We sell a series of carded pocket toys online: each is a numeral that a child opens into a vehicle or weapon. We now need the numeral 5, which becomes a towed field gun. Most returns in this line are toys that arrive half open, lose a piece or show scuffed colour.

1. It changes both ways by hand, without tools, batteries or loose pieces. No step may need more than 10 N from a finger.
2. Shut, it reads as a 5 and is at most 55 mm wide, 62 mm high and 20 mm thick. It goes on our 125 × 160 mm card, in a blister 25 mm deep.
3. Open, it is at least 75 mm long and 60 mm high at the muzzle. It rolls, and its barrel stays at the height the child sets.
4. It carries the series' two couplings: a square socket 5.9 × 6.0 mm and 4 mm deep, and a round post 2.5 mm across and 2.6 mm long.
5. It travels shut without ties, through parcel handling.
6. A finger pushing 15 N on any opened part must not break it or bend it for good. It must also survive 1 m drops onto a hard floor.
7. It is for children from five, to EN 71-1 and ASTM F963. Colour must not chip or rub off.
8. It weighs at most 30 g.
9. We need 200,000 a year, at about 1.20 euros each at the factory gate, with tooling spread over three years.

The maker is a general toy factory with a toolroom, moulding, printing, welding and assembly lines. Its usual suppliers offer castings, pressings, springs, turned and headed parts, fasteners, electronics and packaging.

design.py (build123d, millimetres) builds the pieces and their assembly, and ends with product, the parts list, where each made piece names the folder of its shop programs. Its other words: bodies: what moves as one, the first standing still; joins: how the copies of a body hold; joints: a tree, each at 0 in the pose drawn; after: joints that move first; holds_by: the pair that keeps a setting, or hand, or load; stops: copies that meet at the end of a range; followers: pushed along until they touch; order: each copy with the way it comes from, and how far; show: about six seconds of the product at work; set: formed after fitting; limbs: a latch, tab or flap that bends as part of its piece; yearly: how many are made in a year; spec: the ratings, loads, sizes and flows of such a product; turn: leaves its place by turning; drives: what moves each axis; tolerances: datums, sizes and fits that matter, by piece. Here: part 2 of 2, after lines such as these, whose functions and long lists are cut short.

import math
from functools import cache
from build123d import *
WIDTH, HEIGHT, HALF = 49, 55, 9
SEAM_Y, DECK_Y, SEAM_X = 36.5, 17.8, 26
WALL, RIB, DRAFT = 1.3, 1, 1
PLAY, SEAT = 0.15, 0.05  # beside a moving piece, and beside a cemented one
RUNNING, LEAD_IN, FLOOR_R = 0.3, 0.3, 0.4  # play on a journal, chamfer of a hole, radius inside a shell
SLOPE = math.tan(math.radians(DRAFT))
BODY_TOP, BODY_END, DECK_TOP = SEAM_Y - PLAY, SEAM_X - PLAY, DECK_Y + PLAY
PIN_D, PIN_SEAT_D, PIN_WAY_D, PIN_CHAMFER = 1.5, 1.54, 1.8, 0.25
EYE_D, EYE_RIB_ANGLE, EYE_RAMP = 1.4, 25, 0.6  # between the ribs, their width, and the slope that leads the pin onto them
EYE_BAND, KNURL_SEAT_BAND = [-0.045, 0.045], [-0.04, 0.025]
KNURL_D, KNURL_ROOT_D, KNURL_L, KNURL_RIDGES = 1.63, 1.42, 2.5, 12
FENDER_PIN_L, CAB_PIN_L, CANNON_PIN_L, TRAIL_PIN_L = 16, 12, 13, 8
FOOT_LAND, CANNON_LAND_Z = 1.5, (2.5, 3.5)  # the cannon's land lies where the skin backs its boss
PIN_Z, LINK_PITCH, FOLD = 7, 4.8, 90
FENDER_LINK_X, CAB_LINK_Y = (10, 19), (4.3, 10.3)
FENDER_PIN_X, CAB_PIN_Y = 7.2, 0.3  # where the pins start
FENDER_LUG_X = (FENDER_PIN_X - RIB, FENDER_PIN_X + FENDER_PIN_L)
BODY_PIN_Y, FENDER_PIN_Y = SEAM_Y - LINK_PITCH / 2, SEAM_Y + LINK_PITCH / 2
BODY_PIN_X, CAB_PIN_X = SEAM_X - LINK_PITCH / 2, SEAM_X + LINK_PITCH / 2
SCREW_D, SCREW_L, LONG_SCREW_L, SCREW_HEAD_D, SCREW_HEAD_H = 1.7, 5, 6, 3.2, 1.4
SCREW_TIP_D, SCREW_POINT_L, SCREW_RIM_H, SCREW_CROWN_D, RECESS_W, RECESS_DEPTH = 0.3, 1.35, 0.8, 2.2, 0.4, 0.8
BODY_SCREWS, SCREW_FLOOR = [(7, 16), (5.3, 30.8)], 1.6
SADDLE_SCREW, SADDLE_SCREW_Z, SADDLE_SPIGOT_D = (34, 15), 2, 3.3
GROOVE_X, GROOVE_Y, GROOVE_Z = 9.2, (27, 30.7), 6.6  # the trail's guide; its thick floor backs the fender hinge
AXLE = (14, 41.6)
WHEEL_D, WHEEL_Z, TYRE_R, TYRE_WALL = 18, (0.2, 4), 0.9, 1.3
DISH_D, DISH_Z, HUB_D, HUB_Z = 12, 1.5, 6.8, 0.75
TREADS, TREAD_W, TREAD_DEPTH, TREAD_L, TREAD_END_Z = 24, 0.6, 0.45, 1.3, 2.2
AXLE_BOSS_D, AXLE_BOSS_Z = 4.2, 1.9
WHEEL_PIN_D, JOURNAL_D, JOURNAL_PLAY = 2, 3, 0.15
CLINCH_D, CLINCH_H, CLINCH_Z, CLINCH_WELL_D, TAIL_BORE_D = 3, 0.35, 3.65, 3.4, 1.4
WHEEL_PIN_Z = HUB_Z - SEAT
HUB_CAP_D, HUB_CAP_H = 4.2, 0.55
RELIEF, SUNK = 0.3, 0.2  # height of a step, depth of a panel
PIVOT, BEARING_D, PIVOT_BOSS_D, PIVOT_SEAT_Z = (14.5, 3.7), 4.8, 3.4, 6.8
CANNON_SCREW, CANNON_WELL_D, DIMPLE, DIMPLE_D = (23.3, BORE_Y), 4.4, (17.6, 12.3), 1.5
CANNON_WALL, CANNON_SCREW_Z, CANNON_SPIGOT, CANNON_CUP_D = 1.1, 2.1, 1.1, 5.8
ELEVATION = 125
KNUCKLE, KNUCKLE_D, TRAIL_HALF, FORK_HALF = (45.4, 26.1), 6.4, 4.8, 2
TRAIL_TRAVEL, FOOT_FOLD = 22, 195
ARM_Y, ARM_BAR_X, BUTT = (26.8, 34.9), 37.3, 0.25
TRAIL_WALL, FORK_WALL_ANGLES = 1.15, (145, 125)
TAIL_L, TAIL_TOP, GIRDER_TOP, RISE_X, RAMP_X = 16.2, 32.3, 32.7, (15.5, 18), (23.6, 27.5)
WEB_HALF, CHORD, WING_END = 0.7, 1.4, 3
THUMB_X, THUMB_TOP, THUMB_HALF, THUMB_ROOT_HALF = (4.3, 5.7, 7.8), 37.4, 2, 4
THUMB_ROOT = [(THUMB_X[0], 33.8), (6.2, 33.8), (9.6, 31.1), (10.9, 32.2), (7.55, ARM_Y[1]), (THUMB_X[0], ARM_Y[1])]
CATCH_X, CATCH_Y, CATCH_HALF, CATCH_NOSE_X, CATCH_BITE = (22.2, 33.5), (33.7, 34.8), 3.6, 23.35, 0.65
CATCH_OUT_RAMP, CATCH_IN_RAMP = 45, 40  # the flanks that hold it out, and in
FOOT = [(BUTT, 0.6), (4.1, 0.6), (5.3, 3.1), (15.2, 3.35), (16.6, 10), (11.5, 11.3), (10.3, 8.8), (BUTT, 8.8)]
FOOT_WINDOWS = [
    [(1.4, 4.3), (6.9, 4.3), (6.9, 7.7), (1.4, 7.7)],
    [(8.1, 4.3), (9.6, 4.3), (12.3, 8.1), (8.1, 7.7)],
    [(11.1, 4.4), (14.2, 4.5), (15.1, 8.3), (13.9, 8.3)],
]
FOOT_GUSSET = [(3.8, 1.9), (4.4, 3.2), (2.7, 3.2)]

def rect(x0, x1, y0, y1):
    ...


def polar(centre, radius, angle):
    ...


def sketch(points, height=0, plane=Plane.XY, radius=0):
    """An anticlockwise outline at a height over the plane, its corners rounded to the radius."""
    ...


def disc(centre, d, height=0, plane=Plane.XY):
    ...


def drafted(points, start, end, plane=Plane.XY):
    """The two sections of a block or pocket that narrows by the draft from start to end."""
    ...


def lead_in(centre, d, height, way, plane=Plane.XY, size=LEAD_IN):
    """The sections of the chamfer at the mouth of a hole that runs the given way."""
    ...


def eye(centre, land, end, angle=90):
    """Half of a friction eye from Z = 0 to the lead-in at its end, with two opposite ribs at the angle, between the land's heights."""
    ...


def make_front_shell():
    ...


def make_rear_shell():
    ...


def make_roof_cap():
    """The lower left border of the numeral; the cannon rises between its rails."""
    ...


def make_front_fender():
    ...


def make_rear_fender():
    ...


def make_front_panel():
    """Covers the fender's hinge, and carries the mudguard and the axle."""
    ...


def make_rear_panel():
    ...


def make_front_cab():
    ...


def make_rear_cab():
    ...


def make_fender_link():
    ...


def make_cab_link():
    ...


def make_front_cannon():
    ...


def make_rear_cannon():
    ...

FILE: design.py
def make_trail_arm():
    """A girder with a web in its middle plane; the tail's two wings run in the shells' grooves."""
    sub = Mode.SUBTRACT
    half, butt_x, knuckle_r = TRAIL_HALF - RELIEF / 2, KNUCKLE[0] - BUTT, KNUCKLE_D / 2
    (tip_x, root_x), (under, over) = CATCH_X, CATCH_Y
    wing_end, wing_y = GROOVE_X + TAIL_L, (GROOVE_Y[0] + SEAT, GROOVE_Y[1] - SEAT)
    frame = [(GROOVE_X, wing_y[0]), (RAMP_X[0], wing_y[0]), (RAMP_X[1], ARM_Y[0]), (butt_x, ARM_Y[0]), (butt_x, ARM_Y[1]), (root_x, ARM_Y[1]),
             (root_x, GIRDER_TOP), (RISE_X[1], GIRDER_TOP), (RISE_X[0], TAIL_TOP), (GROOVE_X, TAIL_TOP)]
    low, high, start, end = ARM_Y[0] + CHORD, ARM_Y[1] - TRAIL_WALL, ARM_BAR_X + TRAIL_WALL, butt_x - TRAIL_WALL
    ring = [polar(KNUCKLE, knuckle_r + PLAY + TRAIL_WALL, angle) for angle in FORK_WALL_ANGLES]
    pockets = [
        [(wing_end + RELIEF, GROOVE_Y[1] - CHORD), (root_x, low), (ARM_BAR_X, low), (ARM_BAR_X, GIRDER_TOP), (root_x, GROOVE_Y[1]), (wing_end + RELIEF, GROOVE_Y[1])],
        [(start, low), (ring[0][0] - RIB / 2, low), *ring, (end, KNUCKLE[1] + knuckle_r + TRAIL_WALL), (end, high), (start, high)],
    ]
    nose_y = BODY_TOP - WALL + CATCH_BITE
    out_flank, in_flank = ((nose_y - over) / math.tan(math.radians(ramp)) for ramp in (CATCH_OUT_RAMP, CATCH_IN_RAMP))
    catch = [(tip_x, under), (root_x + RELIEF, under), (root_x + RELIEF, over), (CATCH_NOSE_X + in_flank, over), (CATCH_NOSE_X, nose_y),
             (CATCH_NOSE_X - out_flank, over), (tip_x, over)]
    thumb = [(THUMB_X[0], ARM_Y[1] - RIB / 2), (THUMB_X[2], ARM_Y[1] - RIB / 2), (THUMB_X[1], THUMB_TOP), (THUMB_X[0], THUMB_TOP)]
    with BuildPart() as arm:
        loft(drafted(frame, 0, half), ruled=True)
        for pocket in pockets:
            loft(drafted(pocket, half, WEB_HALF), ruled=True, mode=sub)
        # Fork
        extrude(disc(KNUCKLE, KNUCKLE_D, FORK_HALF), TRAIL_HALF - FORK_HALF)
        extrude(disc(KNUCKLE, KNUCKLE_D + 2 * PLAY), FORK_HALF, mode=sub)
        # Cored wing, thumb tab and catch
        loft(drafted(rect(GROOVE_X, wing_end, *wing_y), 0, GROOVE_Z - PLAY), ruled=True)
        coring = rect(GROOVE_X + WING_END, wing_end - WING_END, wing_y[0] + TRAIL_WALL, wing_y[1] - TRAIL_WALL)
        loft(drafted(coring, GROOVE_Z - PLAY, WEB_HALF), ruled=True, mode=sub)
        loft(drafted(THUMB_ROOT, 0, THUMB_ROOT_HALF), ruled=True)
        loft(drafted(thumb, 0, THUMB_HALF), ruled=True)
        loft(drafted(catch, 0, CATCH_HALF), ruled=True)
        mirror(about=Plane.XY)
        extrude(disc(KNUCKLE, PIN_SEAT_D, TRAIL_HALF), -TRAIL_PIN_L - RELIEF, mode=sub)
        loft(lead_in(KNUCKLE, PIN_SEAT_D, TRAIL_HALF, -1), mode=sub)
    return arm.part


def make_trail_foot():
    """Built about its knuckle, standing out straight."""
    sub = Mode.SUBTRACT
    half = TRAIL_HALF - RELIEF / 2
    with BuildPart() as foot:
        loft(drafted(FOOT, 0, half), ruled=True)
        for window in FOOT_WINDOWS:
            loft(drafted(window, half, 0), ruled=True, mode=sub)
        extrude(sketch(FOOT_GUSSET, half), -RIB, mode=sub)
        extrude(disc((0, 0), KNUCKLE_D + 2 * PLAY, FORK_HALF - PLAY), half, mode=sub)
        extrude(disc((0, 0), KNUCKLE_D), FORK_HALF - PLAY)
        add(eye((0, 0), (0, FOOT_LAND / 2), FORK_HALF - PLAY), mode=sub)
        mirror(about=Plane.XY)
    return foot.part


def make_wheel():
    """Its face looks toward -Z, and its hollow back clears the panel's hood."""
    radius, (face, back) = WHEEL_D / 2, WHEEL_Z
    bore_r, boss_r = (JOURNAL_D + JOURNAL_PLAY) / 2, (AXLE_BOSS_D + RUNNING) / 2
    with BuildPart() as wheel:
        with BuildSketch(Plane.XZ) as section:
            Polygon(
                (bore_r, HUB_Z), (HUB_D / 2 - RELIEF, HUB_Z), (HUB_D / 2, HUB_Z + RELIEF), (HUB_D / 2, DISH_Z),
                (DISH_D / 2 - RIB, DISH_Z), (DISH_D / 2 - RELIEF, face + RELIEF * 2), (DISH_D / 2, face + RELIEF * 2), (DISH_D / 2 + RELIEF, face),
                (radius - (back - face) * SLOPE, face), (radius, back), (radius - TYRE_WALL, back), (radius - TYRE_WALL, face + TYRE_WALL),
                (DISH_D / 2 + RIB / 2, face + TYRE_WALL), (DISH_D / 2 - RIB / 2, DISH_Z + RIB), (boss_r + RELIEF, DISH_Z + RIB),
                (boss_r, DISH_Z + RIB - RELIEF), (boss_r, AXLE_BOSS_Z - RUNNING / 2), (bore_r, AXLE_BOSS_Z - RUNNING / 2), align=None)
            heel, shoulder = section.vertices().sort_by(Axis.X)[-1], section.vertices().sort_by(Axis.X)[-2]
            fillet(shoulder, TYRE_R)
            fillet(section.vertices().sort_by_distance(heel)[0], TYRE_R / 2)
        revolve(axis=Axis.Z)
        # Tread notches round the shoulder
        with BuildSketch():
            with PolarLocations(radius, TREADS):
                Rectangle(2 * TREAD_DEPTH, TREAD_W)
        extrude(amount=TREAD_END_Z, mode=Mode.SUBTRACT)
        with BuildSketch():
            with PolarLocations(radius, TREADS):
                Rectangle(2 * TREAD_L, TREAD_W)
        extrude(amount=face + TREAD_DEPTH, mode=Mode.SUBTRACT)
    return wheel.part


def hinge_pin(length):
    """Runs along +Z from its tip to its straight-knurled end."""
    ridges = [polar((0, 0), (KNURL_ROOT_D if k % 2 else KNURL_D) / 2, 180 * k / KNURL_RIDGES) for k in range(2 * KNURL_RIDGES)]
    with BuildPart() as pin:
        Cylinder(PIN_D / 2, length - KNURL_L, align=(Align.CENTER, Align.CENTER, Align.MIN))
        chamfer(pin.edges().sort_by(Axis.Z)[0], PIN_CHAMFER)
        extrude(sketch(ridges, length - KNURL_L), KNURL_L)
    return pin.part


def make_fender_pin():
    return hinge_pin(FENDER_PIN_L)


def make_cab_pin():
    return hinge_pin(CAB_PIN_L)


def make_cannon_pin():
    return hinge_pin(CANNON_PIN_L)


def make_trail_pin():
    return hinge_pin(TRAIL_PIN_L)


def make_wheel_pin():
    """A shoulder rivet as set; it runs toward +Z from the underside of its head, which is the hub cap."""
    shoulder, clinch = AXLE_BOSS_Z - WHEEL_PIN_Z, CLINCH_Z - WHEEL_PIN_Z
    with BuildPart() as pin:
        with BuildSketch(Plane.XZ) as section:
            Polygon((0, -HUB_CAP_H), (HUB_CAP_D / 2, -HUB_CAP_H), (HUB_CAP_D / 2, 0), (JOURNAL_D / 2, 0), (JOURNAL_D / 2, shoulder),
                    (WHEEL_PIN_D / 2, shoulder), (WHEEL_PIN_D / 2, clinch), (CLINCH_D / 2, clinch), (CLINCH_D / 2, clinch + CLINCH_H),
                    (TAIL_BORE_D / 2, clinch + CLINCH_H), (TAIL_BORE_D / 2, clinch - RELIEF), (0, clinch - RELIEF), align=None)
            rim = section.vertices().group_by(Axis.Y)[0].sort_by(Axis.X)[-1]
            fillet([rim, *section.vertices().group_by(Axis.Y)[-1]], LEAD_IN)
        revolve(axis=Axis.Z)
    return pin.part


def tapping_screw(length):
    """Pan head with a cross recess."""
    with BuildPart() as screw:
        with BuildSketch(Plane.XZ):
            Polygon((0, -length), (SCREW_TIP_D / 2, -length), (SCREW_D / 2, SCREW_POINT_L - length), (SCREW_D / 2, 0), (SCREW_HEAD_D / 2, 0),
                    (SCREW_HEAD_D / 2, SCREW_RIM_H), (SCREW_CROWN_D / 2, SCREW_HEAD_H), (0, SCREW_HEAD_H), align=None)
        revolve(axis=Axis.Z)
        with BuildSketch(Plane.XY.offset(SCREW_HEAD_H)):
            Rectangle(SCREW_D, RECESS_W)
            Rectangle(RECESS_W, SCREW_D)
        extrude(amount=-RECESS_DEPTH, mode=Mode.SUBTRACT)
    return screw.part


def make_screw():
    return tapping_screw(SCREW_L)


def make_long_screw():
    return tapping_screw(LONG_SCREW_L)


UPRIGHT = Rot(90, 0, 0)  # the numeral stands on the floor and faces -y
FLIP = Rot(180, 0, 0)
SIDES = (1, -1)  # front, rear
LINK_MIDDLE_X, LINK_MIDDLE_Y = sum(FENDER_LINK_X) / 2, sum(CAB_LINK_Y) / 2


def at(x, y, z):
    """Where a point of the numeral lies in the product."""
    return [x, -z, y]


if __name__ == "__main__":
    fender_link, cab_link, wheel, wheel_pin = make_fender_link(), make_cab_link(), make_wheel(), make_wheel_pin()
    fender_pin, cab_pin, screw, long_screw = make_fender_pin(), make_cab_pin(), make_screw(), make_long_screw()
    assembly = Compound(children=[
        UPRIGHT * make_front_shell(),  # Front shell-1
        UPRIGHT * make_rear_shell(),  # Rear shell-1
        UPRIGHT * make_roof_cap(),  # Roof cap-1
        UPRIGHT * make_front_fender(),  # Front fender-1
        UPRIGHT * make_rear_fender(),  # Rear fender-1
        UPRIGHT * make_front_panel(),  # Front panel-1
        UPRIGHT * make_rear_panel(),  # Rear panel-1
        UPRIGHT * make_front_cab(),  # Front cab side-1
        UPRIGHT * make_rear_cab(),  # Rear cab side-1
        UPRIGHT * make_front_cannon(),  # Front cannon half-1
        UPRIGHT * make_rear_cannon(),  # Rear cannon half-1
        UPRIGHT * make_trail_arm(),  # Trail arm-1
        UPRIGHT * Pos(KNUCKLE) * Rot(Z=-FOOT_FOLD) * make_trail_foot(),  # Trail foot-1
        *[UPRIGHT * Plane((LINK_MIDDLE_X, SEAM_Y, s * PIN_Z), (0, 1, 0), (s, 0, 0)).location * fender_link for s in SIDES],  # Fender link
        *[UPRIGHT * Plane((SEAM_X, LINK_MIDDLE_Y, s * PIN_Z), (1, 0, 0), (0, -s, 0)).location * cab_link for s in SIDES],  # Cab link
        *[UPRIGHT * Pos(AXLE) * turn * wheel for turn in (Rot(), FLIP)],  # Wheel
        *[UPRIGHT * Pos(AXLE) * turn * Pos(Z=WHEEL_PIN_Z) * wheel_pin for turn in (Rot(), FLIP)],  # Wheel pin
        *[UPRIGHT * Pos(FENDER_PIN_X, y, s * PIN_Z) * Rot(Y=90) * fender_pin for s in SIDES for y in (BODY_PIN_Y, FENDER_PIN_Y)],  # Fender pin
        *[UPRIGHT * Pos(x, CAB_PIN_Y + CAB_PIN_L, s * PIN_Z) * Rot(X=90) * cab_pin for s in SIDES for x in (BODY_PIN_X, CAB_PIN_X)],  # Cab pin
        UPRIGHT * Pos(*PIVOT, PIVOT_SEAT_Z - CANNON_PIN_L) * make_cannon_pin(),  # Cannon pin-1
        UPRIGHT * Pos(*KNUCKLE, TRAIL_HALF - RELIEF - TRAIL_PIN_L) * make_trail_pin(),  # Trail pin-1
        *[UPRIGHT * Pos(*place, -SCREW_FLOOR) * FLIP * long_screw for place in BODY_SCREWS],  # Long screw
        UPRIGHT * Pos(*CANNON_SCREW, -CANNON_SCREW_Z) * FLIP * screw,  # Screw-1
        UPRIGHT * Pos(*SADDLE_SCREW, SADDLE_SCREW_Z) * screw,  # Screw-2
    ])

KHAKI, YELLOW, BLACK = "#aaa45c plastic", "#f0c832 plastic", "#18181a plastic"
MOULDINGS = {
    "Front shell": KHAKI, "Rear shell": KHAKI, "Roof cap": KHAKI, "Front fender": KHAKI, "Rear fender": KHAKI,
    "Front panel": KHAKI, "Rear panel": KHAKI, "Front cab side": KHAKI, "Rear cab side": KHAKI,
    "Front cannon half": YELLOW, "Rear cannon half": YELLOW, "Trail arm": YELLOW, "Trail foot": YELLOW, "Wheel": BLACK,
}
PINS = {"Fender pin": FENDER_PIN_L, "Cab pin": CAB_PIN_L, "Cannon pin": CANNON_PIN_L, "Trail pin": TRAIL_PIN_L}
PIN_GRAMS = 0.0139  # a mm

RIGHT_ANGLE, FOOT_SWING = (0, FOLD), (0, FOOT_FOLD + 3)
FENDER_LINKS, FENDERS = ({f"{side} {part}": FOLD for side in ("front", "rear")} for part in ("fender link", "fender"))
CAB_LINKS, CAB_SIDES = ({f"{side} {part}": FOLD for side in ("front", "rear")} for part in ("cab link", "cab side"))
WINGS_OPEN, CAB_OPEN = {**FENDER_LINKS, **FENDERS}, {**CAB_LINKS, **CAB_SIDES}
FRONT, BACK, BELOW, ABOVE, LEFT, RIGHT = [0, -1, 0], [0, 1, 0], [0, 0, -1], [0, 0, 1], [-1, 0, 0], [1, 0, 0]


def hinge(name, on, moves, place, axis, swing, holds_by, after=None):
    """A friction hinge, worked with the toy in the hand."""
    joint = {"name": name, "type": "hinge", "on": on, "moves": moves, "at": at(*place), "axis": axis, "range": list(swing), "holds_by": holds_by, "lifted": True}
    return {**joint, "after": after} if after else joint


def put(*copies, way=None, travel=30):
    return {"put": list(copies), "from": way, "travel": travel} if way else {"put": list(copies)}


def wing_groups(side, n, inside, outside):
    """The wheel is riveted to its panel first; the panel's cement is dry before the hinge pin is pressed."""
    return [
        {"group": f"{side.lower()} wheel", "steps": [put(f"{side} panel-1"), put(f"Wheel-{n}", way=inside), put(f"Wheel pin-{n}", way=inside)]},
        {"group": f"{side.lower()} wing", "steps": [
            put(f"{side} fender-1"), put(f"@{side.lower()} wheel", way=inside),
            put(f"Fender link-{n}", way=outside), put(f"Fender pin-{2 * n}", way=RIGHT, travel=45)]},
    ]


def cab_steps(side, n):
    return [put(f"{side} cab side-1"), put(f"Cab link-{n}", way=LEFT), put(f"Cab pin-{2 * n}", way=BELOW)]


def hinge_stops(side, n):
    """What meets at both ends of the four joints of a side's two double hinges."""
    pairs = {"fender link": (f"Fender link-{n}", "shell"), "fender": (f"Fender link-{n}", "panel"),
             "cab link": (f"Cab link-{n}", "shell"), "cab side": (f"Cab link-{n}", "cab side")}
    return [{"joint": f"{side.lower()} {joint}", "at": angle, "between": [block, f"{side} {piece}-1"]}
            for joint, (block, piece) in pairs.items() for angle in RIGHT_ANGLE]


def gauged(size, band, *places):
    """Bores that are held to a band, each named by a point on its axis."""
    return {"features": [{"at": list(place), "d": size, "size": band} for place in places]}


def knurl_seats(*places):
    return gauged(PIN_SEAT_D, KNURL_SEAT_BAND, *places)


def eye_lands(*places):
    return gauged(EYE_D, EYE_BAND, *places)


FENDER_KNURL_X, CAB_KNURL_Y = FENDER_LUG_X[1] - KNURL_L / 2, CAB_PIN_Y + KNURL_L / 2

product = {
    "name": "Transforming numeral 5, field gun",
    "yearly": 200000,
    "pieces": {
        **{name: {"folder": name.lower().replace(" ", "_"), "material": "ABS", "finish": finish} for name, finish in MOULDINGS.items()},
        **{name: {"folder": name.lower().replace(" ", "_"), "material": "acetal (POM)", "finish": KHAKI} for name in ("Fender link", "Cab link")},
        "Wheel pin": {"folder": "wheel_pin", "material": "cold-heading steel C10C", "finish": "blackened steel", "set": True},
        **{name: {"bought": f"knurled hinge pin {PIN_D} x {length}, straight knurl at one end", "material": "cold-heading steel C10C",
                  "finish": "nickel", "grams": round(PIN_GRAMS * length, 2)} for name, length in PINS.items()},
        "Screw": {"bought": f"TAPPING {SCREW_D}x{SCREW_L}"},
        "Long screw": {"bought": f"TAPPING {SCREW_D}x{LONG_SCREW_L}"},
    },
    "bodies": {
        "rear fender": ["Rear fender-1", "Rear panel-1", "Fender pin-4", "Wheel pin-2"],
        "rear fender link": ["Fender link-2"],
        "body": ["Front shell-1", "Rear shell-1", "Roof cap-1", "Long screw-1", "Long screw-2", "Screw-2",
                 "Fender pin-1", "Fender pin-3", "Cab pin-1", "Cab pin-3", "Cannon pin-1"],
        "front fender link": ["Fender link-1"],
        "front fender": ["Front fender-1", "Front panel-1", "Fender pin-2", "Wheel pin-1"],
        "front cab link": ["Cab link-1"],
        "front cab side": ["Front cab side-1", "Cab pin-2"],
        "rear cab link": ["Cab link-2"],
        "rear cab side": ["Rear cab side-1", "Cab pin-4"],
        "cannon": ["Front cannon half-1", "Rear cannon half-1", "Screw-1"],
        "trail arm": ["Trail arm-1", "Trail pin-1"],
        "trail foot": ["Trail foot-1"],
        "front wheel": ["Wheel-1"],
        "rear wheel": ["Wheel-2"],
    },
    # Each pin is pressed into the piece that its knurl bites. Solvent cement holds the cap, the wheel panels and the shells' finger joint.
    # A drop is wicked into each finger from outside once the screws are tight, and the trail stays drawn out until it is dry
    "joins": [
        ["Fender pin-1", "Front shell-1", "press"], ["Fender pin-2", "Front fender-1", "press"],
        ["Fender pin-3", "Rear shell-1", "press"], ["Fender pin-4", "Rear fender-1", "press"],
        ["Cab pin-1", "Roof cap-1", "press"], ["Cab pin-2", "Front cab side-1", "press"],
        ["Cab pin-3", "Roof cap-1", "press"], ["Cab pin-4", "Rear cab side-1", "press"],
        ["Cannon pin-1", "Front shell-1", "press"], ["Trail pin-1", "Trail arm-1", "press"],
        ["Wheel pin-1", "Front panel-1", "stake"], ["Wheel pin-2", "Rear panel-1", "stake"],
        ["Front panel-1", "Front fender-1", "glue"], ["Rear panel-1", "Rear fender-1", "glue"],
        ["Roof cap-1", "Front shell-1", "glue"], ["Roof cap-1", "Rear shell-1", "glue"], ["Rear shell-1", "Front shell-1", "glue"],
    ],
    "joints": [
        hinge("rear fender", "rear fender", "rear fender link", (LINK_MIDDLE_X, FENDER_PIN_Y, -PIN_Z), RIGHT, RIGHT_ANGLE, ["Fender pin-4", "Fender link-2"], {"rear fender link": FOLD}),
        hinge("rear fender link", "rear fender link", "body", (LINK_MIDDLE_X, BODY_PIN_Y, -PIN_Z), RIGHT, RIGHT_ANGLE, ["Fender pin-3", "Fender link-2"]),
        hinge("front fender link", "body", "front fender link", (LINK_MIDDLE_X, BODY_PIN_Y, PIN_Z), RIGHT, RIGHT_ANGLE, ["Fender pin-1", "Fender link-1"]),
        hinge("front fender", "front fender link", "front fender", (LINK_MIDDLE_X, FENDER_PIN_Y, PIN_Z), RIGHT, RIGHT_ANGLE, ["Fender pin-2", "Fender link-1"], {"front fender link": FOLD}),
        hinge("front cab link", "body", "front cab link", (BODY_PIN_X, LINK_MIDDLE_Y, PIN_Z), BELOW, RIGHT_ANGLE, ["Cab pin-1", "Cab link-1"]),
        hinge("front cab side", "front cab link", "front cab side", (CAB_PIN_X, LINK_MIDDLE_Y, PIN_Z), BELOW, RIGHT_ANGLE, ["Cab pin-2", "Cab link-1"]),
        hinge("rear cab link", "body", "rear cab link", (BODY_PIN_X, LINK_MIDDLE_Y, -PIN_Z), ABOVE, RIGHT_ANGLE, ["Cab pin-3", "Cab link-2"]),
        hinge("rear cab side", "rear cab link", "rear cab side", (CAB_PIN_X, LINK_MIDDLE_Y, -PIN_Z), ABOVE, RIGHT_ANGLE, ["Cab pin-4", "Cab link-2"]),
        hinge("cannon", "body", "cannon", (*PIVOT, 0), BACK, (0, ELEVATION), ["Cannon pin-1", "Front cannon half-1"], CAB_OPEN),
        {"name": "trail", "type": "slide", "on": "body", "moves": "trail arm", "at": at(GROOVE_X, sum(GROOVE_Y) / 2, 0), "axis": RIGHT,
         "range": [0, TRAIL_TRAVEL], "holds_by": ["Trail arm-1", "Front shell-1"], "after": WINGS_OPEN},
        hinge("trail foot", "trail arm", "trail foot", (*KNUCKLE, 0), FRONT, FOOT_SWING, ["Trail pin-1", "Trail foot-1"], {**WINGS_OPEN, "trail": TRAIL_TRAVEL}),
        {"name": "front wheel", "type": "hinge", "on": "front fender", "moves": "front wheel", "at": at(*AXLE, AXLE_BOSS_Z), "axis": BACK},
        {"name": "rear wheel", "type": "hinge", "on": "rear fender", "moves": "rear wheel", "at": at(*AXLE, -AXLE_BOSS_Z), "axis": BACK},
    ],
    "limbs": [{"name": "trail catch", "of": "Trail arm-1", "at": at(CATCH_X[1], sum(CATCH_Y) / 2, 0), "axis": FRONT, "range": [0, 4.5],
               "box": [[CATCH_X[0] - RIB / 2, CATCH_Y[0] - RIB / 2, -TRAIL_HALF], [CATCH_X[1] - RELIEF, SEAM_Y, TRAIL_HALF]]}],
    "followers": [{"joint": "trail catch", "between": ["Trail arm-1", "Front shell-1"], "toward": -1}],
    "drives": [],  # every axis is moved by hand
    "stops": [
        *hinge_stops("Front", 1), *hinge_stops("Rear", 2),
        {"joint": "cannon", "at": 0, "between": ["Front cannon half-1", "Front shell-1"]},
        {"joint": "cannon", "at": ELEVATION, "between": ["Front cannon half-1", "Roof cap-1"]},
        {"joint": "trail", "at": 0, "between": ["Trail arm-1", "Front shell-1"]},
        {"joint": "trail", "at": TRAIL_TRAVEL, "between": ["Trail arm-1", "Front shell-1"]},
        *[{"joint": "trail foot", "at": angle, "between": ["Trail foot-1", "Trail arm-1"]} for angle in FOOT_SWING],
    ],
    "order": [
        {"group": "cannon", "steps": [put("Front cannon half-1"), put("Rear cannon half-1", way=BACK), put("Screw-1", way=BACK)]},
        {"group": "trail", "steps": [put("Trail arm-1"), put("Trail foot-1", way=BELOW), put("Trail pin-1", way=FRONT)]},
        *wing_groups("Front", 1, BACK, FRONT),
        *wing_groups("Rear", 2, FRONT, BACK),
        {"group": "front cab", "steps": cab_steps("Front", 1)},
        {"group": "rear cab", "steps": cab_steps("Rear", 2)},
        put("Front shell-1"), put("Cannon pin-1", way=BACK), put("@cannon", way=BACK), put("@trail", way=BACK), put("Rear shell-1", way=BACK),
        put("Long screw-1", "Long screw-2", way=BACK), put("Screw-2", way=FRONT), put("Roof cap-1", way=BELOW),
        put("@front cab", way=RIGHT),
        {**put("@rear cab", way=BACK), "turn": {"at": at(BODY_PIN_X, LINK_MIDDLE_Y, -PIN_Z), "axis": ABOVE, "angle": FOLD}},
        put("Cab pin-1", "Cab pin-3", way=BELOW),
        put("@front wing", way=ABOVE),
        {**put("@rear wing", way=BACK), "turn": {"at": at(LINK_MIDDLE_X, BODY_PIN_Y, -PIN_Z), "axis": RIGHT, "angle": -FOLD}},
        put("Fender pin-1", "Fender pin-3", way=RIGHT, travel=45),
    ],
    "show": [
        {"move": FENDER_LINKS, "seconds": 0.8},
        {"move": FENDERS, "seconds": 0.8},
        {"move": {"trail": TRAIL_TRAVEL}, "seconds": 0.6},
        {"move": {"trail foot": FOOT_FOLD}, "seconds": 0.7},
        {"move": CAB_SIDES, "seconds": 0.5},
        {"move": CAB_LINKS, "seconds": 0.5},
        {"move": {"cannon": ELEVATION}, "seconds": 1},
        {"move": {"front wheel": 360, "rear wheel": 360}, "seconds": 1.6},
    ],
    "tolerances": {
        **{name: eye_lands((-LINK_PITCH / 2, 0, 0), (LINK_PITCH / 2, 0, 0)) for name in ("Fender link", "Cab link")},
        "Front cannon half": eye_lands((*PIVOT, sum(CANNON_LAND_Z) / 2)),
        "Trail foot": eye_lands((0, 0, 0)),
        "Front shell": knurl_seats((FENDER_KNURL_X, BODY_PIN_Y, PIN_Z), (*PIVOT, PIVOT_SEAT_Z - KNURL_L / 2)),
        "Rear shell": knurl_seats((FENDER_KNURL_X, BODY_PIN_Y, -PIN_Z)),
        "Front fender": knurl_seats((FENDER_KNURL_X, FENDER_PIN_Y, PIN_Z)),
        "Rear fender": knurl_seats((FENDER_KNURL_X, FENDER_PIN_Y, -PIN_Z)),
        "Front cab side": knurl_seats((CAB_PIN_X, CAB_KNURL_Y, PIN_Z)),
        "Rear cab side": knurl_seats((CAB_PIN_X, CAB_KNURL_Y, -PIN_Z)),
        "Roof cap": knurl_seats(*[(BODY_PIN_X, CAB_KNURL_Y, side * PIN_Z) for side in SIDES]),
        "Trail arm": knurl_seats((*KNUCKLE, TRAIL_HALF - RELIEF - KNURL_L / 2)),
    },
    "spec": {"size": [WIDTH, 2 * HALF, HEIGHT], "grams": 26},
}
